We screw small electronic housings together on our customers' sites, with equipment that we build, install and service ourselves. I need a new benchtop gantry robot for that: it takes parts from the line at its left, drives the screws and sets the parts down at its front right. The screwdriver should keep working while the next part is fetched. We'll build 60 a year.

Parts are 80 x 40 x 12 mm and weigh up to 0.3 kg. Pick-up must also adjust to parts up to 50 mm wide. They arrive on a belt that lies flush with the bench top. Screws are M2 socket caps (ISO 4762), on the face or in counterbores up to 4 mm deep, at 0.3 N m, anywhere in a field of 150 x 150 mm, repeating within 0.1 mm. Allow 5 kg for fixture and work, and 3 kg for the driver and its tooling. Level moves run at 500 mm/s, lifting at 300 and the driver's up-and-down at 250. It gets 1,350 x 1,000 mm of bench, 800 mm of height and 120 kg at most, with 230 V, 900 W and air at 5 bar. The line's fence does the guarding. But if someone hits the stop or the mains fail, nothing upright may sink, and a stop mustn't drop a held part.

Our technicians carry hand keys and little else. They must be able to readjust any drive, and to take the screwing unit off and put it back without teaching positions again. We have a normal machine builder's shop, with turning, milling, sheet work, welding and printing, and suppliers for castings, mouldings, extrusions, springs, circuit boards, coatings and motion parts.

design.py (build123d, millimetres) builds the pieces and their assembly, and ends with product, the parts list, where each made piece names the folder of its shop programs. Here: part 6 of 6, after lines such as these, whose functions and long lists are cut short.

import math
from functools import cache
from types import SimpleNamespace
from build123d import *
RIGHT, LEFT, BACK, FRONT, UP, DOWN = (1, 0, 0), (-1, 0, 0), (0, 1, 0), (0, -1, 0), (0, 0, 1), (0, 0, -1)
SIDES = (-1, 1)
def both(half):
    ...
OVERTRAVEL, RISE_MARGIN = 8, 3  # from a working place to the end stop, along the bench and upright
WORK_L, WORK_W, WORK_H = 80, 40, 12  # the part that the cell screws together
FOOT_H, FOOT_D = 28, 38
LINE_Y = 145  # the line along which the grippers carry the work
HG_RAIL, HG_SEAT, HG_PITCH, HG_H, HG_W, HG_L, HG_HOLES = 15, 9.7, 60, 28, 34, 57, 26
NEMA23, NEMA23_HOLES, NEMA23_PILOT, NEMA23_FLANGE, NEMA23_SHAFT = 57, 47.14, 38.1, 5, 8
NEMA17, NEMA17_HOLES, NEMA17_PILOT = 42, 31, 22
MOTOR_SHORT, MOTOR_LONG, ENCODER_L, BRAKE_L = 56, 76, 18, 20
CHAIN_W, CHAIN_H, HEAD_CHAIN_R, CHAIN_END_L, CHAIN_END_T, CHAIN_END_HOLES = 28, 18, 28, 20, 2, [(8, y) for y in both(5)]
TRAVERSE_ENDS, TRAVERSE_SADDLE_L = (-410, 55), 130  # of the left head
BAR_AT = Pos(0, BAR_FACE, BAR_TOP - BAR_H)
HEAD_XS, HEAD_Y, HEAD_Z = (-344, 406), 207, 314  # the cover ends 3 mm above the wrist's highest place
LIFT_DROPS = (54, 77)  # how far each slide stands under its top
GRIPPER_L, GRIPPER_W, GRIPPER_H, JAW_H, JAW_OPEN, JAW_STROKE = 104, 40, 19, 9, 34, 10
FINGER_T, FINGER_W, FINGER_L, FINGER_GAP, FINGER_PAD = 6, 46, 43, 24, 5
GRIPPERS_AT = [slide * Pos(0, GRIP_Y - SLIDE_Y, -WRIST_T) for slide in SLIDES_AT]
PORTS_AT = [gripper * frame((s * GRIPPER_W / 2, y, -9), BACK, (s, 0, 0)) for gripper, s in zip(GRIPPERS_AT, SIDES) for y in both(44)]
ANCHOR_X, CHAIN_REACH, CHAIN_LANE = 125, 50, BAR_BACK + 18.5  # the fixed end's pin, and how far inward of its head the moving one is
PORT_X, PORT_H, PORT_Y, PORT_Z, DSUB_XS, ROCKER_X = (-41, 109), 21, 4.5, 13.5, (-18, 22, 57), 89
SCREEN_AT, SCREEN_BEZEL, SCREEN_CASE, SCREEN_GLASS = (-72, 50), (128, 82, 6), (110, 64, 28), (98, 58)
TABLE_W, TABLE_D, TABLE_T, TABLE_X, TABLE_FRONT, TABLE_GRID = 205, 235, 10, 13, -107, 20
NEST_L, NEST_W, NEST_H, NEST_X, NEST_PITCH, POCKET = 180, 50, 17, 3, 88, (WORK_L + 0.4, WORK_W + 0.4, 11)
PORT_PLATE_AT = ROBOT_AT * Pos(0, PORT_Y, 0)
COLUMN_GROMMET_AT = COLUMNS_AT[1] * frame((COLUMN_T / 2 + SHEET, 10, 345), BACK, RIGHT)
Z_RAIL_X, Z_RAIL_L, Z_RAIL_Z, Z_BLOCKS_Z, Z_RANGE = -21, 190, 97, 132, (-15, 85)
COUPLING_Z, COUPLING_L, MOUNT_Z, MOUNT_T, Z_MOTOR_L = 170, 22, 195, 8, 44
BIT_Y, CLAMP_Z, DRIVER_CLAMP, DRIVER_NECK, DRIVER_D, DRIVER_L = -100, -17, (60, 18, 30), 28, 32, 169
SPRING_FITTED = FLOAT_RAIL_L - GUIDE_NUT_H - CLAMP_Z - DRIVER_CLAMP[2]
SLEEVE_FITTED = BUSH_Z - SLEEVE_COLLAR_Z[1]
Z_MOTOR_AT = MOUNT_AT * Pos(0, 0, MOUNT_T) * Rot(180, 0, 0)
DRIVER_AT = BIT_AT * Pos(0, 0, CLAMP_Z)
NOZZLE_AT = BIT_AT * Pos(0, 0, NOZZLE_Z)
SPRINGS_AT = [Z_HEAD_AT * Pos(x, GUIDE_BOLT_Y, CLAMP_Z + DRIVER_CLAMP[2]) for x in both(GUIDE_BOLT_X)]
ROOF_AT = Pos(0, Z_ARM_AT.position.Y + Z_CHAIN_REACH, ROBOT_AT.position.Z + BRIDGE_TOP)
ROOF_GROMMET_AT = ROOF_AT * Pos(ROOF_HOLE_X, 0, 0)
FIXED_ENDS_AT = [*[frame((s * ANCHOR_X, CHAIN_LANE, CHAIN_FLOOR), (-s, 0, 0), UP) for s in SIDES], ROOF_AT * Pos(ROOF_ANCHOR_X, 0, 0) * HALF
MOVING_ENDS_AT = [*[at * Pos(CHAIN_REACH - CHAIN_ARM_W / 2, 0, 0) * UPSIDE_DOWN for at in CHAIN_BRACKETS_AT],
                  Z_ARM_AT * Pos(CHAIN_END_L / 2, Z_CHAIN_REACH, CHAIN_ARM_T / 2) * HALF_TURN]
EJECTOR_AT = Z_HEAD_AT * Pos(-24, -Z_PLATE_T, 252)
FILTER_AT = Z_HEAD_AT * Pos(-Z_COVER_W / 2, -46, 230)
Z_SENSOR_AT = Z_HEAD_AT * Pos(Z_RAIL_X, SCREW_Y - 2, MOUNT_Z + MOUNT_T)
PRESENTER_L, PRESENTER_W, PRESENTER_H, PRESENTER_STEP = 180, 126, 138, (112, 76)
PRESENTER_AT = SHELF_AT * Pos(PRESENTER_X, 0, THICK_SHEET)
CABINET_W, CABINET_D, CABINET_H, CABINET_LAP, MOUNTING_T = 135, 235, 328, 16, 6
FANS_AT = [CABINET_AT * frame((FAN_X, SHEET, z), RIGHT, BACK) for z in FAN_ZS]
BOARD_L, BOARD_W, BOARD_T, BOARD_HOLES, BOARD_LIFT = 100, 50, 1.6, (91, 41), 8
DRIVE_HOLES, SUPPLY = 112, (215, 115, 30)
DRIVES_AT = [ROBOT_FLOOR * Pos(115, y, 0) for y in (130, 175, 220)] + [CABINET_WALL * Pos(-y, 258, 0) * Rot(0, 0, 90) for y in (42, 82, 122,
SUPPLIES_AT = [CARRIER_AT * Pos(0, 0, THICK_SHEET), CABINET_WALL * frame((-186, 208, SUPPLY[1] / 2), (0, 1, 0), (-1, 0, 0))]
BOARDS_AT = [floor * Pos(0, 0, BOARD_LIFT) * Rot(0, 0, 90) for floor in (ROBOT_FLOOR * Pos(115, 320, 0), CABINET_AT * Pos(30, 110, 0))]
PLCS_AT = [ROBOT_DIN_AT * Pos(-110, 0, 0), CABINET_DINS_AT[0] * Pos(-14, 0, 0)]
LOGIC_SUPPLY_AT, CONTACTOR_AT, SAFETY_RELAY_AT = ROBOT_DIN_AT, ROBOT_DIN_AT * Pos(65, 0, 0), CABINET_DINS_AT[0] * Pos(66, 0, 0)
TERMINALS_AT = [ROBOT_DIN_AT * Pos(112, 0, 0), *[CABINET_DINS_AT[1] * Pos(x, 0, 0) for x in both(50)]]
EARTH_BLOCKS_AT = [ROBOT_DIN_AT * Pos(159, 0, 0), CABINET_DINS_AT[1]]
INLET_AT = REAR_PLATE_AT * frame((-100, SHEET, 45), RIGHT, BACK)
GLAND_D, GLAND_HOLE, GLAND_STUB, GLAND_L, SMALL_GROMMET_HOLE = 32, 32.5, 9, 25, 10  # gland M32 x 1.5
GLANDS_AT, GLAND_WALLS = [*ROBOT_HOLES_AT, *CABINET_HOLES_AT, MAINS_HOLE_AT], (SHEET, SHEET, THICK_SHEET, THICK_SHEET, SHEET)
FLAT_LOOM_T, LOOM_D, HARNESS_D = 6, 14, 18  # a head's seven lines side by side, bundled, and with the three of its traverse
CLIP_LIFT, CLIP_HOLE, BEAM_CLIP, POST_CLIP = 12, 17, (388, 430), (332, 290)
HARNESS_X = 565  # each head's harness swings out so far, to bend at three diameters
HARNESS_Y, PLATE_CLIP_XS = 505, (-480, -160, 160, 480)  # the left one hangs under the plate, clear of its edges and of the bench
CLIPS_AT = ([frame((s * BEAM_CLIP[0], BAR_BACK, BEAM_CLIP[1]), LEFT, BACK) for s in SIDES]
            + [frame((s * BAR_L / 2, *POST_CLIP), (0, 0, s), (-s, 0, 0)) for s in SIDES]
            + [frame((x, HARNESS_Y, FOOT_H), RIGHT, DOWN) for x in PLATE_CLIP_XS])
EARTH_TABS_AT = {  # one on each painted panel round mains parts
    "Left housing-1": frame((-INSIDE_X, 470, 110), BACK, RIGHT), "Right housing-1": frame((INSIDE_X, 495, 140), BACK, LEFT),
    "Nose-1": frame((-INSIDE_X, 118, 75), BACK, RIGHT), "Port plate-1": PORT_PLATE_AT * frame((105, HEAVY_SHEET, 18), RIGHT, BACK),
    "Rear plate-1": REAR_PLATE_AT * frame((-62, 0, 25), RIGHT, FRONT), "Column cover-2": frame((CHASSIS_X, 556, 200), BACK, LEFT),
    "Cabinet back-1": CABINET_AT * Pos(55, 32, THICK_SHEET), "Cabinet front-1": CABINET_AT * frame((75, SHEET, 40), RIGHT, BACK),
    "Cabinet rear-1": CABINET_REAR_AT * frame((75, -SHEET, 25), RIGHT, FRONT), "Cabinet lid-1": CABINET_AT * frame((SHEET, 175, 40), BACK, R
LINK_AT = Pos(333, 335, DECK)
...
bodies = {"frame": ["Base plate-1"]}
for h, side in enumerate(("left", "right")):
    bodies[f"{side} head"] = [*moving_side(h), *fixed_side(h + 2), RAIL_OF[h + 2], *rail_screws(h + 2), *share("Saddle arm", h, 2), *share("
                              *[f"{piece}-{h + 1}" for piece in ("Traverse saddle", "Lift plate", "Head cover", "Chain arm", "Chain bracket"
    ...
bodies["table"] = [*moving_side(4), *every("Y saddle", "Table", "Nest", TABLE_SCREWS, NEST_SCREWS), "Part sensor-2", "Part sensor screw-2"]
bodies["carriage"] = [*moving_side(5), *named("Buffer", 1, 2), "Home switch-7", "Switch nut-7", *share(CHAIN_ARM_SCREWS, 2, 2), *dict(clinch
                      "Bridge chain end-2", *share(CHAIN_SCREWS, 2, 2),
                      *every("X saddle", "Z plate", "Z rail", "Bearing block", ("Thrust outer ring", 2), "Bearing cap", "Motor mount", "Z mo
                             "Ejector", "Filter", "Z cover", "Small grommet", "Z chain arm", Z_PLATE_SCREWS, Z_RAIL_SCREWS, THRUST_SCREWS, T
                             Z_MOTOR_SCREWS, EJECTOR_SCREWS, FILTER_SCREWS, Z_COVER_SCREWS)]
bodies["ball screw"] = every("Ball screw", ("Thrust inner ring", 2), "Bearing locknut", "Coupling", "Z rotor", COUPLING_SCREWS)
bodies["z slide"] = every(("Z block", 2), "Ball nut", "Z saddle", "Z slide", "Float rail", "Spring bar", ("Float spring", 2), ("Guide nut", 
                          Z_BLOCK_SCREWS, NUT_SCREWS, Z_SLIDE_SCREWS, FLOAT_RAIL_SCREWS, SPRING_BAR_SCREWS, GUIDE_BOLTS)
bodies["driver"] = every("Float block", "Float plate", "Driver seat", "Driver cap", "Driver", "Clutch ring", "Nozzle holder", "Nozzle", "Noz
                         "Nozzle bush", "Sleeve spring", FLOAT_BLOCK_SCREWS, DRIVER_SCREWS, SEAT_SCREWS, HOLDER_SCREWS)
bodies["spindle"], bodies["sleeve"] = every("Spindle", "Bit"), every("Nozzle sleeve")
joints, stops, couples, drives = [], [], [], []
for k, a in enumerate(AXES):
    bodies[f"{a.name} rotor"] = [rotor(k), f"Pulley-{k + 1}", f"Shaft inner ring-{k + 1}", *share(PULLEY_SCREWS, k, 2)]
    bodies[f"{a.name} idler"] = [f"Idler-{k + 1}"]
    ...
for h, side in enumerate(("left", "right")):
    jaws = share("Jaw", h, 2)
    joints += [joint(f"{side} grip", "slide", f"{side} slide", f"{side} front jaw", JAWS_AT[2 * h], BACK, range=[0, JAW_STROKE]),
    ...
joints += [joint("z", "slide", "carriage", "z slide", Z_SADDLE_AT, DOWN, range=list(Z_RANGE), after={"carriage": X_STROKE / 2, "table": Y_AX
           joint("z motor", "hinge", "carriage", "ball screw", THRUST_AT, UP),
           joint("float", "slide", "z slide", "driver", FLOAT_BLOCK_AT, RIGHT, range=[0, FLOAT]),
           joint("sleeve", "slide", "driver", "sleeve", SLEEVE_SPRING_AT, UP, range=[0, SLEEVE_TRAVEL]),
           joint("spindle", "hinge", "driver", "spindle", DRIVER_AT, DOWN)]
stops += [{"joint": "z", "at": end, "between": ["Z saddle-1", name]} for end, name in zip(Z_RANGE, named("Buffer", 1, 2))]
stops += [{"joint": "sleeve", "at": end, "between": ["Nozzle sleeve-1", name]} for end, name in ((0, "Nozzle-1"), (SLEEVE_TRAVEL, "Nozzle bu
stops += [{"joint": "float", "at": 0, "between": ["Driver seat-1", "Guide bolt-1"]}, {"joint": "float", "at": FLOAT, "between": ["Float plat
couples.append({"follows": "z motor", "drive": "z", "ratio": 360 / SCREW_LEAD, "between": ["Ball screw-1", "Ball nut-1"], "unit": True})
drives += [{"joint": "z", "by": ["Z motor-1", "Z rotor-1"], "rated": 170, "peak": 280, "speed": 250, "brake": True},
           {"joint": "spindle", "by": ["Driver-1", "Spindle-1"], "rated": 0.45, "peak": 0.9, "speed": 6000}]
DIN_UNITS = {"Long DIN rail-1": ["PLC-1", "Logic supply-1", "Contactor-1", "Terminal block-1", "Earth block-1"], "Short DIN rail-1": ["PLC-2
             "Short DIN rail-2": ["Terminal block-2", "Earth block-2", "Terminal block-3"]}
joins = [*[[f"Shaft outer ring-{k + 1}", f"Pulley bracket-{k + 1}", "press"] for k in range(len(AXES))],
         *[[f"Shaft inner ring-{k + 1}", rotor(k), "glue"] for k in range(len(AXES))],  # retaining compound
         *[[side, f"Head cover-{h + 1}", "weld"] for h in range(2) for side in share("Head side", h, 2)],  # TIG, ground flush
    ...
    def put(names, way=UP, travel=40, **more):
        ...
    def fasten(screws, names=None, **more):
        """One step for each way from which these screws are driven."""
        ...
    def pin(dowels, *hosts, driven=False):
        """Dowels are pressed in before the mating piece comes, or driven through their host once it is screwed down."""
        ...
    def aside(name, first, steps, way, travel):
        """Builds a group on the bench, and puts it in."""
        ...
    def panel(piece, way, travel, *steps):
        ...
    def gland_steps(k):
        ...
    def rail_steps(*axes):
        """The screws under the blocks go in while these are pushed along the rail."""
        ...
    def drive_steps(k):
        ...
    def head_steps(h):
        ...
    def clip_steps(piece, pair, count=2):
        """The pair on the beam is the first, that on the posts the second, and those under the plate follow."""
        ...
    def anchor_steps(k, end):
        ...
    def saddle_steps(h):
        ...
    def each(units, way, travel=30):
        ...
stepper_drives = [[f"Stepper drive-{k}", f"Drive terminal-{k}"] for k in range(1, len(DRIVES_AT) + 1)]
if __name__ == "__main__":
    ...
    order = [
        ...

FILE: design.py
        panel("Shelf-1", UP, 0, *put("Shelf guard-1", BACK), *fasten(GUARD_SCREWS))[0], {"put": ["@shelf-1"], "path": [[-120, 0, 0], [0, 0, 360]]},
        {"put": every("Presenter", ("Presenter side", 2), "Presenter lid", "Presenter rail", ("Presenter eye", 2), "Presenter knob", ("Presenter rivet", 6), "Presenter plug"),
         "path": [[-110, 0, 0], [0, 0, 360]]}, *fasten(PRESENTER_SCREWS),

        *panel("Cabinet back-1", UP, 30, *put(every(("Clinch standoff", 4)), DOWN, 12), *gland_steps(2), *gland_steps(3)), *fasten(CABINET_SCREWS),
        *put("Mounting plate-1", LEFT, 20), *fasten(MOUNTING_SCREWS),
        *put(every(("Short DIN rail", 2)), LEFT), *fasten(DIN_SCREWS, named(DIN_SCREWS.name, 3, 6)), *put("Earth lug-2", LEFT), *fasten(EARTH_SCREWS, ["Earth screw-2"]),
        *each(DIN_UNITS["Short DIN rail-1"] + DIN_UNITS["Short DIN rail-2"], LEFT, CABINET_W), *put("Interface board-2"), *fasten(BOARD_SCREWS, share(BOARD_SCREWS, 1, 4)),
        *each(stepper_drives[3:], LEFT), *fasten(DRIVE_SCREWS, named(DRIVE_SCREWS.name, 7, 14)), *put("Motor supply-2", LEFT), *fasten(SUPPLY_SIDE_SCREWS),
        *panel("Cabinet front-1", FRONT, 30, *put(every(("Fan", 2)), BACK), *fasten(FAN_SCREWS)),
        *panel("Cabinet rear-1", BACK, 40, *gland_steps(4)), *fasten(CABINET_END_SCREWS),
        *panel("Cabinet lid-1", UP, CABINET_H + 10), *fasten(LID_SCREWS), *put("Link connector-1"), *fasten(LINK_SCREWS),
        *panel("Valve base-1", UP, 40), *fasten(VALVE_BASE_SCREWS), *put(every("Manifold", ("Valve", 2), "Vacuum valve")), *fasten(MANIFOLD_SCREWS),
        *put("Valve cover-1", UP, 120), *fasten(VALVE_COVER_SCREWS),

        *put("Infeed bridge-1"), *fasten(INFEED_BRIDGE_SCREWS), *put(every(("Slider", 2))), *fasten(SLIDER_SCREWS), *put("End bar-1"), *fasten(END_BAR_SCREWS),
        *put(named("Hanger", 1, 2), RIGHT, 20), *put(named("Hanger", 3, 5), LEFT, 20), *fasten(HANGER_SCREWS),
        *put(every(("Slot nut", 2)), RIGHT, 15), *fasten(SLOT_SCREWS), *put(every(("Guide", 2)), LEFT, 340),
        *put("Work stop-1", LEFT), *fasten(GUIDE_SCREWS), *put(every(("Part sensor", 2)), UP, 15), *fasten(PART_SENSOR_SCREWS),
        *put("Tray-1"), *fasten(TRAY_SCREWS), *put("Ramp-1"), *fasten(RAMP_SCREWS),
        *aside("teach box", "Teach box-1", [*each([[f"Key-{k}", f"Key cap-{k}"] for k in range(1, len(TEACH_KEYS) + 1)], UP), *put(every(("Key nut", 6)), DOWN),
                                            *put("Teach base-1", DOWN), *fasten(TEACH_SCREWS)], UP, 40),
        {"put": every("Teach plug", ("Plug screw", 2)), "path": [[0, -7, 0], [0, 0, 60]]},

        *put(every(("Post rib", 2))), {"put": every(RIB_FOOT_SCREWS), "path": [[0, 0, RIB_FOOT_SCREWS.length + 2], [0, -30, 0]]}, *fasten(RIB_SCREWS), *clip_steps("Post clip", 1),
        *put("Regulator bracket-1", LEFT), *fasten(REGULATOR_SCREWS), *put(every("Regulator", "Gauge", "Bowl"), DOWN, 50), *put("Regulator ring-1"),
        *put(["Air elbow-1", "Elbow collar-1"], FRONT, 15), *put(["Air elbow-2", "Elbow collar-2"], BACK, 15),
        *aside("beam", "Beam bar-1", [*rail_steps(0, 1), *drive_steps(0), *drive_steps(1), *put(every(("Chain trough", 2)), BACK), *fasten(TROUGH_SCREWS),
                                      *anchor_steps(0, "Head chain end-1"), *anchor_steps(1, "Head chain end-2"), *clip_steps("Cable clip", 0)], UP, 160),
        *fasten(BAR_SCREWS), *pin(BEAM_DOWELS, driven=True), *saddle_steps(0), *saddle_steps(1),
        *panel("Beam cover-1", FRONT, 120), *fasten(BEAM_COVER_SCREWS), *put("Beam strip-1", FRONT), *fasten(STRIP_SCREWS, share(STRIP_SCREWS, 0, 4)),
        *head_steps(0), *head_steps(1),
    ]

    def cable(d, *route, finish="black rubber", hangs=False):
        """A cable along these corners, bent at three diameters and more, or as widely as it can where it hangs free.
        A body's name holds for the corners after it; a corner given as a dict changes only those coordinates."""
        body, corners = "frame", []
        for item in route:
            if isinstance(item, str):
                body = item
            else:
                corners.append((body, Vector(*[item.get(k, v) for k, v in zip("xyz", corners[-1][1])]) if isinstance(item, dict) else Vector(*item)))
        legs = [b - a for (_, a), (_, b) in zip(corners, corners[1:])]
        room = [leg.length / (1 if k in (0, len(legs) - 1) else 2) for k, leg in enumerate(legs)]
        through = [(*corners[0], legs[0])]
        for k, (body, corner) in enumerate(corners[1:-1]):
            back = min(room[k], room[k + 1], math.inf if hangs else 3.5 * d * math.tan(math.radians(legs[k].get_angle(legs[k + 1]) / 2)))
            through += [(body, corner - legs[k].normalized() * back, legs[k]), (body, corner + legs[k + 1].normalized() * back, legs[k + 1])]
        through.append((*corners[-1], legs[-1]))
        kept = [p for p, q in zip(through, through[1:] + [None]) if q is None or (p[1] - q[1]).length > 1]
        return {"d": d, "finish": finish, "through": [[body, [round(v, 1) for v in at], [round(v, 3) for v in way.normalized()]] for body, at, way in kept]}

    def into(end, **first):
        """The last two corners of a cable that comes to its end along one axis."""
        return [tuple(first.get(k, v) for k, v in zip("xyz", end)), end]

    def terminal(at, size, along, side):
        return xyz(at, (along, side * (size[1] / 2 - 6), 0.7 * size[2] - 2))

    def drive_plug(k, along):
        return xyz(DRIVES_AT[k], (along, 7.5, 76))

    def board_plug(k, x, y):
        return xyz(BOARDS_AT[k], (x, -y, BOARD_T + 7))

    def sensor_plug(k, n):
        return board_plug(k, row(7, 11.5)[n], -19)

    def coil_plug(k, n):
        return board_plug(k, 13 * n - 11, 19)

    def socket(axis, depth):
        return xyz(axis.motor, (0, -NEMA23 / 2 - 5, -depth))

    def beside(axis, depth):
        return xyz(axis.motor, (-7, -NEMA23 / 2 - 3.5, -depth))

    def tail(axis):
        return xyz(axis.sensor, (0, 0, -33))

    # Supply rails, and what they feed. Only the cables round the heads, the Z head and on the plate are in sight
    #   230 V 6.3 A   the cell's one inlet and fuse, two-pole rocker switch, terminal block: the logic supply, and through the contactor
    #                 both motor supplies (the cabinet's by a cord between the rear glands) and the driver controller
    #   48 V 7.3 A    motor supply 1: drives 1 to 3 (5 A each) for table (3 A), carriage (3 A) and Z (2 A); each has a motor and an encoder cable
    #   48 V 7.3 A    motor supply 2: drives 4 to 7 for left traverse (4 A), left lift (3 A), right lift (3 A) and right traverse (4 A)
    #   30 V 2 A      driver controller: the screwdriver, through the bridge's chain and the green lead
    #   24 V 4.2 A    logic supply, in the robot: PLC 1, screen, presenter (0.75 A), and board 1 (2 A fuse), which takes the table, carriage and Z home
    #                 switches, the vacuum switch, the nest sensor, "screw ready" and "torque reached", and switches the Z brake (0.25 A),
    #                 the driver's start input, the vacuum valve and the start button's lamp;
    #                 in the cabinet, by the link cable: PLC 2, safety relay, and board 2, which feeds both fans, takes four home switches, two grip
    #                 switches and the infeed sensor, and switches two lift brakes (0.25 A each) and two grip valves; PLC 2 lights the deck lamp
    #   Earth         from the inlet to the robot's earth block, and on to the cabinet's. Each wire has a terminal of its own: chassis, mounting plate,
    #                 base plate, every painted panel round mains parts, the driver controller's case, and the strap sockets
    #   Both stop buttons lie in series on the safety relay, the robot's by way of the link cable. It drops the contactor. The outputs for the brakes and
    #   the driver's start are fed through its own contact (board 2) and the contactor's (board 1), so the brakes fall in whatever the PLCs do.
    #   The grippers keep their air, and so their work. Each PLC holds its axes within soft limits; PLC 2 lets one head at a time over the table.
    #   Air at 0.5 MPa goes from the regulator to three valves, and from them to both sides of each gripper and to the ejector.
    #   Each cable holds all the cores of its part. The links of the three drag chains are drawn as round cables,
    #   and the flat looms that lead to them by their thickness
    MAINS, SIGNAL, EARTH = {"finish": "#5a5d62 rubber"}, {"finish": "#8d9094 rubber"}, {"finish": "#9db52a rubber"}
    FREE = {"hangs": True}
    X, Y, Z = (lambda v, k=k: {k: v} for k in "xyz")
    plc, (logic,), (contactor,), (relay,), terminals, earth_block = (
        [lambda along, side, at=at, size=size: terminal(at, size, along, side) for at in ats] for ats, size in
        ((PLCS_AT, PLC), ([LOGIC_SUPPLY_AT], LOGIC_SUPPLY), ([CONTACTOR_AT], CONTACTOR), ([SAFETY_RELAY_AT], SAFETY_RELAY), (TERMINALS_AT, TERMINALS), (EARTH_BLOCKS_AT, EARTH_BLOCK)))
    supply = [lambda across, at=at: xyz(at, (SUPPLY[0] / 2 - 8, across, 16)) for at in SUPPLIES_AT]
    inlet = [xyz(INLET_AT, (x, 0, -24)) for x in both(5)]
    rocker = [xyz(PORT_PLATE_AT, (ROCKER_X + x, 17, PORT_Z)) for x in both(4)]
    behind_panel = [xyz(at, (0, 0, -24)) for at in BUTTONS_AT[:3]] + [xyz(STOP_AT, (0, 0, -36)), xyz(PANEL_FACE, (*SCREEN_AT, -SCREEN_CASE[2]))]
    earth = [xyz(at, (16, 0, 2)) for at in EARTH_SCREWS.places]
    tab = {panel.rsplit("-", 1)[0].lower(): (lambda out, at=at: xyz(at, (0, 0, 10 + out))) for panel, at in EARTH_TABS_AT.items()}
    LINK_END, _, *GLAND = [xyz(at, (0, 0, -GLAND_STUB)) for at in GLANDS_AT]
    REAR_SPLIT, TEACH_SPLIT, DECK_SPLIT = (95, 565, 92), xyz(TEACH_AT, (0, 8, 10)), xyz(SMALL_HOLES_AT[1], (0, 0, -6))
    fixed_pin, moving_pin, fixed_comb, moving_comb = ([xyz(at, (x, 0, CHAIN_H / 2)) for at in ends] for x in (0, CHAIN_END_L) for ends in (FIXED_ENDS_AT, MOVING_ENDS_AT))
    CHAIN_D, CHAIN_Y, CHAIN_END, Z_CHAIN = CHAIN_H - 2, xyz(ROOF_AT)[1], xyz(ROOF_GROMMET_AT, (0, 0, -17)), (-150, 520, 660)
    controller = lambda y, z: xyz(COLUMN_GROMMET_AT, (3.5 * y, 3.5 * z, 6))

    robot_cables = [
        cable(6, inlet[1], Y(582), (-68, 555, 100), (-52, 480, 118), Y(180), (93, 160, 70), *into(rocker[1], y=120), **MAINS),
        cable(6, rocker[0], Y(125), (70, 172, 100), (-58, 185, 105), Y(420), *into(terminals[0](8, -1), z=120), **MAINS),
        cable(3, inlet[0], Y(588), (-134, 572, 112), *into(earth_block[0](20, 1), z=112), **EARTH),
        cable(3, earth_block[0](20, -1), Z(108), (-80, 562, 100), *into(earth[0], x=-80), **EARTH),
        *[cable(2, xyz(at, (0, 0, -12)), Z(142), (x, 215, 142), Y(485), *way, *into(earth_block[0](-20, side), z=114), **EARTH)
          for at, x, side, way in zip(STRAPS_AT, (-165, 181), (1, -1), ([], [(140, 500, 114)]))],
        *[cable(2, tab[panel](0), tab[panel](4 if panel == "column cover" else 9), *way, *into(earth_block[0](*terminal_at), z=110), **EARTH) for panel, terminal_at, way in (
            ("left housing", (-12, 1), [(-155, 500, 110)]), ("nose", (-4, 1), [(-165, 150, 68), (-165, 505, 68), (-152, 518, 105)]),
            ("right housing", (-12, -1), [(110, 505, 105), (-60, 510, 110)]), ("port plate", (-4, -1), [(40, 165, 60), (-67, 180, 60), (-67, 515, 60), (-75, 523, 110)]),
            ("column cover", (4, -1), [Z(100), (140, 556, 92), (110, 505, 90), (-60, 505, 90), (-78, 531, 110)]), ("rear plate", (12, -1), [(-74, 590, 80), (-78, 545, 110)]))],
        cable(4, terminals[0](-8, 1), Z(140), *into(logic(20, 1), z=140), **MAINS),
        cable(4, terminals[0](-16, 1), Z(125), *into(contactor(0, 1), z=125), **MAINS),
        cable(4, contactor(-16, -1), Z(124), *into(supply[0](30), z=124), **MAINS),
        cable(5, contactor(-8, -1), Z(124), (-55, 430, 124), (-40, 500, 108), (120, 510, 108), (140, controller(-1, -1)[1], 108), X(173), *into(controller(-1, -1), x=173), **MAINS),
        cable(2, earth_block[0](4, 1), Z(104), (-60, 516, 104), X(120), (140, controller(0, 0)[1], 104), X(179), *into(controller(0, 0), x=179), **EARTH),
        cable(6, contactor(0, -1), Z(126), (-55, 440, 124), (0, 478, 114), (95, 500, 102), Y(685), (140, 706, 60), (330, 706, 60), (369, 700, 93), Y(612),
              *into(terminals[1](-8, 1), x=395), **MAINS),
        cable(3, earth_block[0](12, 1), Z(118), (-60, 500, 118), (88, 505, 92), Y(685), (140, 700, 53), (330, 700, 53), (369, 695, 85), Y(605), *into(earth_block[1](-20, 1), x=395), **EARTH),
        cable(3, contactor(8, -1), Z(128), (-55, 420, 126), (56, 390, 110), *into(board_plug(0, -23, 0), z=110)),
        cable(4, logic(28, -1), Z(122), (-50, 420, 116), (0, 446, 112), (120, 451, 112), LINK_END),
        cable(4, supply[0](-35), Z(105), (56, 350, 105), (70, 330, 152), *into(drive_plug(2, -41), z=152)),
        *[cable(4, drive_plug(k + 1, -34), Z(152), *into(drive_plug(k, -41), z=152)) for k in range(2)],
        cable(3, logic(-20, 1), Z(132), *into(plc[0](56, 1), z=132)),
        cable(3, logic(-4, -1), Z(120), *into(board_plug(0, -36, 18), z=120)),
        cable(5, plc[0](52, -1), Z(124), (0, 350, 124), *into(board_plug(0, 6, 0), z=124), **SIGNAL),
        *[cable(3, plc[0](20 * k - 20, -1), Z(126), (56, xyz(DRIVES_AT[k])[1], 126), Z(148), *into(drive_plug(k, -19), z=148), **SIGNAL) for k in range(3)],
        cable(4, plc[0](-52, 1), Z(135), (-120, 165, 125), xyz(PANEL_FACE, (*SCREEN_AT, -50)), behind_panel[4], **SIGNAL),
        *[cable(3, plc[0](-60 + 4 * k, -1), Z(120), (-30, 185, 120), (0, 170, 104), Y(132), xyz(BUTTONS_AT[k], (0, 0, -40)), behind_panel[k], **SIGNAL) for k in range(2)],
        cable(3, plc[0](-48, -1), Z(122), (50, 175, 122), xyz(BUTTONS_AT[2], (0, 0, -45)), behind_panel[2], **SIGNAL),
        *[cable(3, plc[0](-44 + 8 * k, -1), Z(116), (0, 190, 90), Y(130), *into(xyz(at, (0, 0, -9)), y=110), **SIGNAL) for k, at in enumerate(DSUBS_AT)],
        cable(4, behind_panel[3], xyz(STOP_AT, (0, 0, -52)), (181, 160, 80), Y(410), (150, 455, 100), LINK_END, **SIGNAL),
        cable(5, plc[0](60, -1), Z(119), (0, 440, 100), (120, 455, 105), LINK_END, **SIGNAL),
        cable(4, contactor(16, -1), Z(120), (-50, 445, 120), (0, 452, 106), (120, 459, 107), LINK_END),
        cable(6, drive_plug(0, 41), Z(156), (176, 240, 150), Y(340), (140, 480, 70), (-45, 490, 82), Y(550), socket(Y_AXIS, MOTOR_SHORT - 7)),
        cable(5, drive_plug(0, 26), Z(158), (168, 240, 157), Y(340), (130, 470, 64), (-52, 485, 66), Y(550), socket(Y_AXIS, MOTOR_SHORT + 9)),
        cable(4, tail(Y_AXIS), Z(95), *into(sensor_plug(0, 6), z=95), **SIGNAL),
        cable(6, drive_plug(1, 41), Z(155), (160, 340, 150), (110, 500, 120), (-100, 505, 120), (-130, 574, 112), X(-181), *into(beside(X_AXIS, MOTOR_SHORT - 7), x=-181)),
        cable(5, drive_plug(1, 26), Z(157), (150, 340, 150), (104, 494, 125), (-106, 499, 125), (-136, 590, 112), X(-181), *into(beside(X_AXIS, MOTOR_SHORT + 9), x=-181)),
        cable(4, tail(X_AXIS), Y(560), (130, 560, 520), (174, 555, 515), Z(115), X(140), (100, 480, 100), *into(sensor_plug(0, 5), z=100), **SIGNAL),
        cable(6, drive_plug(2, 41), Z(153), (150, 500, 135), (140, 565, 118), X(178), Z(560), (100, 556, 583), (-100, 552, 575), CHAIN_END),
        cable(5, drive_plug(2, 26), Z(155), (142, 500, 135), (134, 573, 118), X(178), Z(552), (100, 564, 577), (-100, 556, 572), CHAIN_END),
        *[cable(4, sensor_plug(0, n), Z(110), (120, 520, 100), (130, 581, 100), X(x), Z(544), (100, 572, 571), (-100, 560, 570), CHAIN_END, **SIGNAL) for n, x in ((4, 178), (2, 182))],
        cable(4, coil_plug(0, 0), Z(104), (126, 520, 96), (134, 586, 94), X(174), Z(538), (100, 578, 567), (-100, 564, 568), CHAIN_END),
        *[cable(4, plug, Z(112), (124, 520, 112), (140, controller(1, z)[1], 112), X(173), *into(controller(1, z), x=173), **SIGNAL)
          for plug, z in ((sensor_plug(0, 1), -1), (coil_plug(0, 1), 1))],
        cable(4, REAR_SPLIT, Y(500), (96, 440, 116), *into(sensor_plug(0, 0), z=116), **SIGNAL),
        cable(4, REAR_SPLIT, Y(530), (0, 470, 95), (-60, 400, 126), *into(logic(20, -1), z=126)),
        cable(4, coil_plug(0, 3), Z(108), (45, 350, 108), (0, 190, 104), Y(132), xyz(BUTTONS_AT[0], (0, 0, -42)), behind_panel[0]),
        cable(5, controller(-1, 1), X(173), Z(530), (100, 584, 563), (-100, 568, 566), CHAIN_END, finish="#2fa84a rubber"),
        cable(LOOM_D, CHAIN_END, *into(fixed_comb[2], x=CHAIN_END[0]), **FREE),
        cable(CHAIN_D, fixed_comb[2], X(48), "carriage", (42, CHAIN_Y, 715), (-65, CHAIN_Y, 700), (-98, CHAIN_Y, moving_comb[2][2]), moving_comb[2], **FREE),
        cable(LOOM_D, "carriage", moving_comb[2], X(-162), Z_CHAIN, **FREE),
    ]

    z_head_cables = [
        cable(5, "carriage", Z_CHAIN, Z(631), (-109, 490, 631), xyz(Z_MOTOR_AT, (0, 2 - NEMA17 / 2, -25))),
        cable(4, "carriage", Z_CHAIN, Z(636), (-130, 480, 636), (-134, 447, 636), (-136, 398, 640), (-118, 398, 652), xyz(Z_MOTOR_AT, (0, NEMA17 / 2, -Z_MOTOR_L - 8))),
        cable(3, "carriage", Z_CHAIN, Z(626), (-133, 480, 626), (-135, 440, 626), (-140, 398, 640), Z(672), X(-118), xyz(Z_MOTOR_AT, (0, NEMA17 / 2, -Z_MOTOR_L - 22))),
        cable(4, "carriage", Z_CHAIN, Z(622), (-128, 480, 622), (-134, 447, 622), (-136, 402, 622), (-152, 398, 655), *into(xyz(Z_SENSOR_AT, (0, 0, 21)), z=655), **SIGNAL),
        cable(4, "carriage", Z_CHAIN, Z(630), (-112, 490, 622), (-126, 452, 621), *into(xyz(EJECTOR_AT, (0, -7, -16)), z=621)),
        cable(6, "carriage", Z_CHAIN, Z(615), (-169, 500, 607), (-169, 430, 607), (-168, 364, 604), (-160, 362, 676), "driver", (-126, 362, 672), xyz(DRIVER_AT, (0, 0, DRIVER_L + 30)),
              finish="#2fa84a rubber", **FREE),
        cable(4, "carriage", xyz(EJECTOR_AT, (0, -20, 0)), Y(403), X(-182), (-180, 465, 660), *into(xyz(FILTER_AT, (-14, 30, 0)), y=465), finish="clear"),
        cable(4, "driver", xyz(NOZZLE_FITTING_AT, (0, 0, 8)), X(-70), (-42, 362, 365), "carriage", (-60, 370, 440), (-76, 380, 560), (-100, 384, 668), (-178, 362, 672),
              *into(xyz(FILTER_AT, (-14, -30, 0)), y=362), finish="clear", **FREE),
    ]

    POST_SPLITS = [xyz(at, (10 * s, 0, CLIP_LIFT)) for at, s in zip(CLIPS_AT[2:4], SIDES)]

    def from_below(d, y):
        """The last corners of a cable that runs under the plate, and up round its right edge to the upper gland."""
        return [(528 + d, y, d / 2 + 1), *into(GLAND[1], x=528 + d)]

    def head_cables(h):
        """From the cabinet up a post and along the trough, through the chain, and on to the lift and the gripper."""
        s, x, side, lift, traverse = SIDES[h], HEAD_XS[h], ("left", "right")[h], LIFTS[h], TRAVERSES[h]
        head, slide, split, clip = f"{side} head", f"{side} slide", POST_SPLITS[h], xyz(CLIPS_AT[h], (0, 0, CLIP_LIFT))
        straight = -TRAVERSE_ENDS[0] - CHAIN_REACH - ANCHOR_X  # what the chain has besides its loop
        apex, knot = (fixed_pin[h][0] + moving_pin[h][0] + s * straight) / 2 + s * HEAD_CHAIN_R, (x + s * 92, 145, xyz(PORTS_AT[2 * h])[2] - 18)
        along = ([Z(255), (-468, 400, 195), (-HARNESS_X, 460, 135), (-HARNESS_X, HARNESS_Y, FOOT_H - CLIP_LIFT), X(HARNESS_X), *into(GLAND[1], x=HARNESS_X)],
                 [Z(265), (468, 395, 195), (HARNESS_X + 10, 405, 170), *into(GLAND[0], x=HARNESS_X)])[h]

        riser, bundle, turn = (x - s * 23, CHAIN_LANE, 575), (s * 170, *clip[1:]), 3 * FLAT_LOOM_T

        def over_arm(k):
            """Over the arm, and into the motor's room from below."""
            return [head, riser, Z(600), (x + s * (18 + 4 * k), 334, 600), Z(565), Y(294)]

        return [
            cable(HARNESS_D, split, *along),
            cable(LOOM_D, bundle, X(s * 400), (s * 450, 332, 395), *into(split, z=360)),
            cable(FLAT_LOOM_T, fixed_comb[h], X(fixed_comb[h][0] - s * turn), {"y": 314, "z": 419}, X(s * 120), *into(bundle, x=s * 150)),
            cable(FLAT_LOOM_T, head, moving_comb[h], X(moving_comb[h][0] - s * turn), Z(moving_comb[h][2] + 2 * turn), X(riser[0]), riser),
            cable(CHAIN_D, fixed_comb[h], X(apex), head, Z(moving_comb[h][2]), moving_comb[h], **FREE),
            *[cable(d, socket(traverse, depth), xyz(traverse.motor, (0, -55, -depth)), X(s * 404), Z(425), *into(split, z=350))
              for d, depth in ((6, MOTOR_LONG - 7), (5, MOTOR_LONG + 9))],
            cable(4, tail(traverse), Y(360), Z(420), *into(split, z=350), **SIGNAL),
            *[cable(d, *over_arm(k), *into(xyz(lift.motor, (7, -NEMA23 / 2 - 3, -depth)), z=598))
              for k, (d, depth) in enumerate(((6, MOTOR_SHORT - 7), (4, MOTOR_SHORT + 10), (5, MOTOR_SHORT + BRAKE_L + 9)))],
            cable(4, *over_arm(3), *into(tail(lift), y=255), **SIGNAL),
            cable(10, head, riser, Z(650), (x + s * 56, 332, 650), (x + s * 50, 192, 645),
                  (x + s * 54, 190, 470), (x + s * 58, 185, 310), slide, (x + s * (185 - 30 * h), 208, 168 + 20 * h), (x + s * (170 - 26 * h), 130, 185 + 18 * h), knot, **FREE),
            *[cable(4, slide, knot, xyz(at, (0, 0, 48)), xyz(at, (0, 0, 16)), **FREE) for at in PORTS_AT[2 * h:2 * h + 2]],
            cable(4, slide, knot, *[xyz(GRIPPERS_AT[h], p) for p in ((s * 50, 64, 6), (30, 64, 6), (28, 30, -5), (GRIPPER_W / 2 - 2, 22, -5))]),
        ]

    cabinet_cables = [
        cable(3, earth_block[1](-12, 1), X(408), (408, 580, 115), *into(earth[1], x=430), **EARTH),
        *[cable(2, tab[panel](0), tab[panel](9), *way, *into(earth_block[1](*terminal_at), x=404), **EARTH) for panel, terminal_at, way in (
            ("cabinet back", (20, -1), [(402, 470, 58)]), ("cabinet front", (12, -1), [(406, 470, 64)]), ("cabinet rear", (-20, -1), []), ("cabinet lid", (-4, 1), []))],
        cable(3, GLAND[1], X(400), *into(earth_block[1](20, 1), x=400), **EARTH),
        cable(4, terminals[1](8, 1), X(400), (352, 590, 110), (342, 635, 130), Z(347), *into(supply[1](-35), y=635), **MAINS),
        cable(4, supply[1](-45), Y(634), (340, 634, 360), (340, 590, 360), *into(drive_plug(6, 41), x=359)),
        *[cable(4, drive_plug(k + 1, 34), X(362), *into(drive_plug(k, 41), x=362)) for k in range(3, 6)],
        cable(4, GLAND[0], X(400), *into(terminals[2](16, 1), x=400)),
        cable(3, terminals[2](8, 1), X(386), *into(plc[1](52, -1), x=386)),
        cable(3, terminals[2](0, 1), X(380), *into(relay(-4, -1), x=380)),
        cable(3, terminals[2](-8, 1), X(398), *into(board_plug(1, -36, 18), z=84)),
        cable(3, relay(4, -1), X(374), *into(GLAND[0], x=374)),
        cable(3, relay(4, -1), X(368), *into(board_plug(1, -23, 0), z=110)),
        cable(3, relay(-4, 1), X(368), *into(plc[1](60, 1), x=368), **SIGNAL),
        cable(5, plc[1](0, -1), X(363), *into(board_plug(1, 6, 0), z=100), **SIGNAL),
        *[cable(3, plc[1](52 - 36 * k, 1), X(370), *into(drive_plug(k + 3, -11), x=364), **SIGNAL) for k in range(4)],
        *[cable(d, drive_plug(k + 3, along), X(354 - d - k), (348, 450, 170), *into(GLAND[k < 2], x=360)) for k in range(4) for d, along in ((6, -41), (5, -26))],
        *[cable(1.5, xyz(at, (-18, 2 * k, 10)), Y(432), (341, 470 + 2 * k, 120), *into(board_plug(1, -22.5 + 2 * k, 19), z=100), finish=finish)
          for at in FANS_AT for k, finish in enumerate(("#c02020 rubber", "black rubber"))],
        *[cable(4, sensor_plug(1, n), Z(78 + 2 * n), (350, 455, 78 + 2 * n), *into(GLAND[n < 4], x=400), **SIGNAL) for n in range(7)],
        *[cable(4, coil_plug(1, n), Z(78 + 4 * n), (382, 470, 78 + 4 * n), *into(GLAND[n != 1], x=400)) for n in range(4)],
        *[cable(5, plc[1](-20 - 8 * k, -1), X(370), (370, 450, 120), *into(GLAND[k], x=400), **SIGNAL) for k in range(2)],
        *[cable(4, relay(4, 1), X(362), (362, 428, 130), *into(GLAND[k], x=400), **SIGNAL) for k in range(2)],
    ]

    plate_cables = [
        cable(9, LINK_END, X(245), (305, 450, 98), (262, 392, 78), (200, 396, 62), (215, 335, 55), xyz(LINK_AT, (-27, 0, 16)), **FREE),
        cable(9, xyz(LINK_AT, (23, 0, 16)), X(380), (430, 375, 55), (528, 380, 56), *into(GLAND[0], x=528), **FREE),
        cable(3, earth[2], X(518), (518, 490, 80), *into(GLAND[1], x=518), **EARTH),
        cable(5, xyz(DSUBS_AT[2], (0, 0, HOOD_Z[2])), (60, 26, 76), (112, 30, 46), (156, 56, 44), (166, 84, 44), (198, 96, 44), (205, 190, 44), (235, 300, 44), (268, 335, 75), (296, 300, 44), (262, 225, 44),
              (220, 160, 44), xyz(TEACH_AT, (0, 60, 14)), Y(62), TEACH_SPLIT, **FREE),
        *[cable(1.2, TEACH_SPLIT, *into(xyz(at, (x, 0, -18)), z=50), **SIGNAL) for at in KEYS_AT for x in both(1)],
        cable(5, DECK_SPLIT, Y(80), (240, 260, 16), (440, 432, 4), *from_below(5, 432)),
        *[cable(4, DECK_SPLIT, xyz(at, (0, 6.5, 2 - depth))) for at, depth in ((DECK_STOP_AT, 28), *[(at, 24) for at in BUTTONS_AT[3:]])],
        cable(4, xyz(LAMP_AT, (0, 0, -18)), Z(6), (36, 70, 6), (234, 264, 14), (440, 426, 3), *from_below(4, 426)),
        cable(4, xyz(PART_SENSORS_AT[0], (0, -17, 18)), X(-288), (-270, 40, 85), (-235, 60, 60), (-240, 125, 42), (-200, 120, 42), (-205, 300, 42), (-215, 660, 42),
              (-215, 742, 44), Z(3), (-200, 600, 3), *from_below(4, 456), **FREE),
        cable(4, "table", xyz(PART_SENSORS_AT[1], (0, -11, 22)), Z(242), (110, 330, 225), "frame", (195, 400, 200), (215, 425, 140), (245, 452, 108), (160, 452, 108),
              *into(sensor_plug(0, 3), z=108), **FREE),
        cable(4, xyz(PRESENTER_AT, (-14, 0, 50)), X(-345), (-380, 380, 140), (-392, 470, 43), (-300, 490, 43), (-270, 700, 43), (95, 712, 60), (95, 685, 92), REAR_SPLIT, **FREE),
        cable(8, xyz(ELBOWS_AT[0] * ELBOW_MOUTH, (0, 0, 3)), Z(120), (-556, 300, 50), (-505, 372, 58), (-470, 440, 50), (-438, 480, 52), Y(525), *into(xyz(MANIFOLD_AT, (-30, -40, 10)), y=545), **FREE),
        *[cable(4, xyz(MANIFOLD_AT, (x, y, 59)), Z(122), (x - 396, 545, 110), (-430 - 20 * h, 530, 60), Y(480), *way, *into(POST_SPLITS[h], z=250))
          for h, (x, way) in enumerate(zip(row(3, 22), ([(-455, 400, 60), (-465, 375, 190)], [(-515, 462, 60), Z(3), X(515), Z(60), (476, 386, 165), (470, 385, 215)]))) for y in VALVE_PORTS],
        cable(4, xyz(VALVES_AT[2], (0, VALVE_PORTS[1], 59)), Z(125), (-350, 680, 110), (-352, 676, 60), Y(706), (100, 712, 55), (100, 685, 98), Y(596), (178, 596, 100), Z(525), (100, 588, 560),
              (-100, 572, 564), CHAIN_END),
        *[cable(4, xyz(MANIFOLD_AT, (x, 58, 36)), Y(680), (-366 + 5 * k, 680, 56), (-362 + 5 * k, 738, 50), Z(3), Y(600), *from_below(4, 470 + 5 * k))
          for k, x in enumerate(row(3, 22)[:2])],
        cable(4, xyz(MANIFOLD_AT, (22, 58, 36)), Y(680), (-344, 680, 58), (-342, 702, 52), (90, 712, 52), (90, 685, 98), Y(520), *into(coil_plug(0, 2), z=106)),
    ]
    cables = robot_cables + z_head_cables + head_cables(0) + head_cables(1) + cabinet_cables + plate_cables

    # The places of one cycle: from the infeed to the right pocket, under the driver, and onto the ramp
    pocket_x, pocket_z, drop_x = NEST_X + NEST_PITCH / 2, NEST_AT.position.Z + NEST_H - POCKET[2], TRAY_AT.position.X
    left_top, right_top, z_top = (top + RISE_MARGIN for top in (LIFTS[0].range[0], LIFTS[1].range[0], Z_RANGE[0]))
    pick, grip = LIFTS[0].range[1] - RISE_MARGIN, JAW_OPEN - FINGER_PAD - WORK_W / 2
    left_set = pick - pocket_z
    right_set = left_set + LIFT_DROPS[0] - LIFT_DROPS[1]
    loading, screwing = NEST_AT.position.Y - LINE_Y, NEST_AT.position.Y - NOZZLE_AT.position.Y
    take_screw = NOZZLE_AT.position.Z - PRESENTER_AT.position.Z - PRESENTER_STEP[1] - 6.5
    seat_screw = NOZZLE_AT.position.Z - pocket_z - WORK_H - 0.5
    product = {
        "name": "Benchtop screw-fastening cell with two handling heads",
        "yearly": 60,
        "pieces": pieces,
        "bodies": bodies,
        "joins": joins,
        "joints": joints,
        "stops": stops,
        "couples": couples,
        "drives": drives,
        "springs": [{"copy": f"Float spring-{k + 1}", "from": ["driver", xyz(at)], "to": ["z slide", xyz(at, (0, 0, SPRING_FITTED))]} for k, at in enumerate(SPRINGS_AT)]
                   + [{"copy": "Sleeve spring-1", "from": ["sleeve", xyz(SLEEVE_SPRING_AT)], "to": ["driver", xyz(SLEEVE_SPRING_AT, (0, 0, SLEEVE_FITTED))]}],
        "tools": [*[{"on": f"Gripper-{h + 1}", "at": xyz(at, (0, 0, -GRIPPER_H - FINGER_L)), "payload_kg": 0.3} for h, at in enumerate(GRIPPERS_AT)],
                  {"on": "Table-1", "at": xyz(TABLE_AT, (0, TABLE_D / 2, TABLE_T)), "payload_kg": 5}, {"on": "Z slide-1", "at": xyz(NOZZLE_AT), "payload_kg": 3}],
        "carries": [{"on": ["Table-1"], "newtons": 50}],
        # The beam rail has sixteen screws over 900 mm, so the bar's jig holds their threads close
        "tolerances": {"Beam bar": {"features": [{"at": xyz(BAR_AT.inverse() * RAILS[0][0], (x, 0, -4)), "position": 0.2} for x in rail_holes(BEAM_RAIL_L, HG_PITCH)]}},
        "cables": cables,
        "order": order,
        "show": [
            {"move": {"left lift": pick, "right lift": right_top, "table": loading, "z": take_screw}, "seconds": 0.8},
            {"move": {"left grip": grip, "z": z_top}, "seconds": 0.3},
            {"move": {"left lift": left_top}, "seconds": 0.8},
            {"move": {"left traverse": pocket_x - HEAD_XS[0]}, "seconds": 0.9},
            {"move": {"left lift": left_set}, "seconds": 0.2},
            {"move": {"left grip": 0}, "seconds": 0.2},
            {"move": {"left lift": left_top}, "seconds": 0.2},
            {"move": {"left traverse": 0}, "seconds": 0.9},
            {"move": {"table": screwing, "carriage": pocket_x - NOZZLE_AT.position.X}, "seconds": 0.6},
            {"move": {"z": seat_screw, "spindle": 3600}, "seconds": 0.7},
            {"move": {"z": z_top}, "seconds": 0.4},
            {"move": {"table": loading, "carriage": 0}, "seconds": 0.6},
            {"move": {"right traverse": HEAD_XS[1] - pocket_x}, "seconds": 0.9},
            {"move": {"right lift": right_set}, "seconds": 0.2},
            {"move": {"right grip": grip}, "seconds": 0.2},
            {"move": {"right lift": right_top}, "seconds": 0.2},
            {"move": {"right traverse": HEAD_XS[1] - drop_x}, "seconds": 0.7},
            {"move": {"right lift": 80}, "seconds": 0.6},
            {"move": {"right grip": 0}, "seconds": 0.2},
        ],
        "spec": {"grams": 105000, "volts": 230, "watts": 900,
                 "flows": [{"of": "air", "bar": 0.85, "in": xyz(NOZZLE_AT, (0, 1.4, 2)), "out": xyz(NOZZLE_FITTING_AT, (0, 0, 12)), "bore": 1}]},
    }
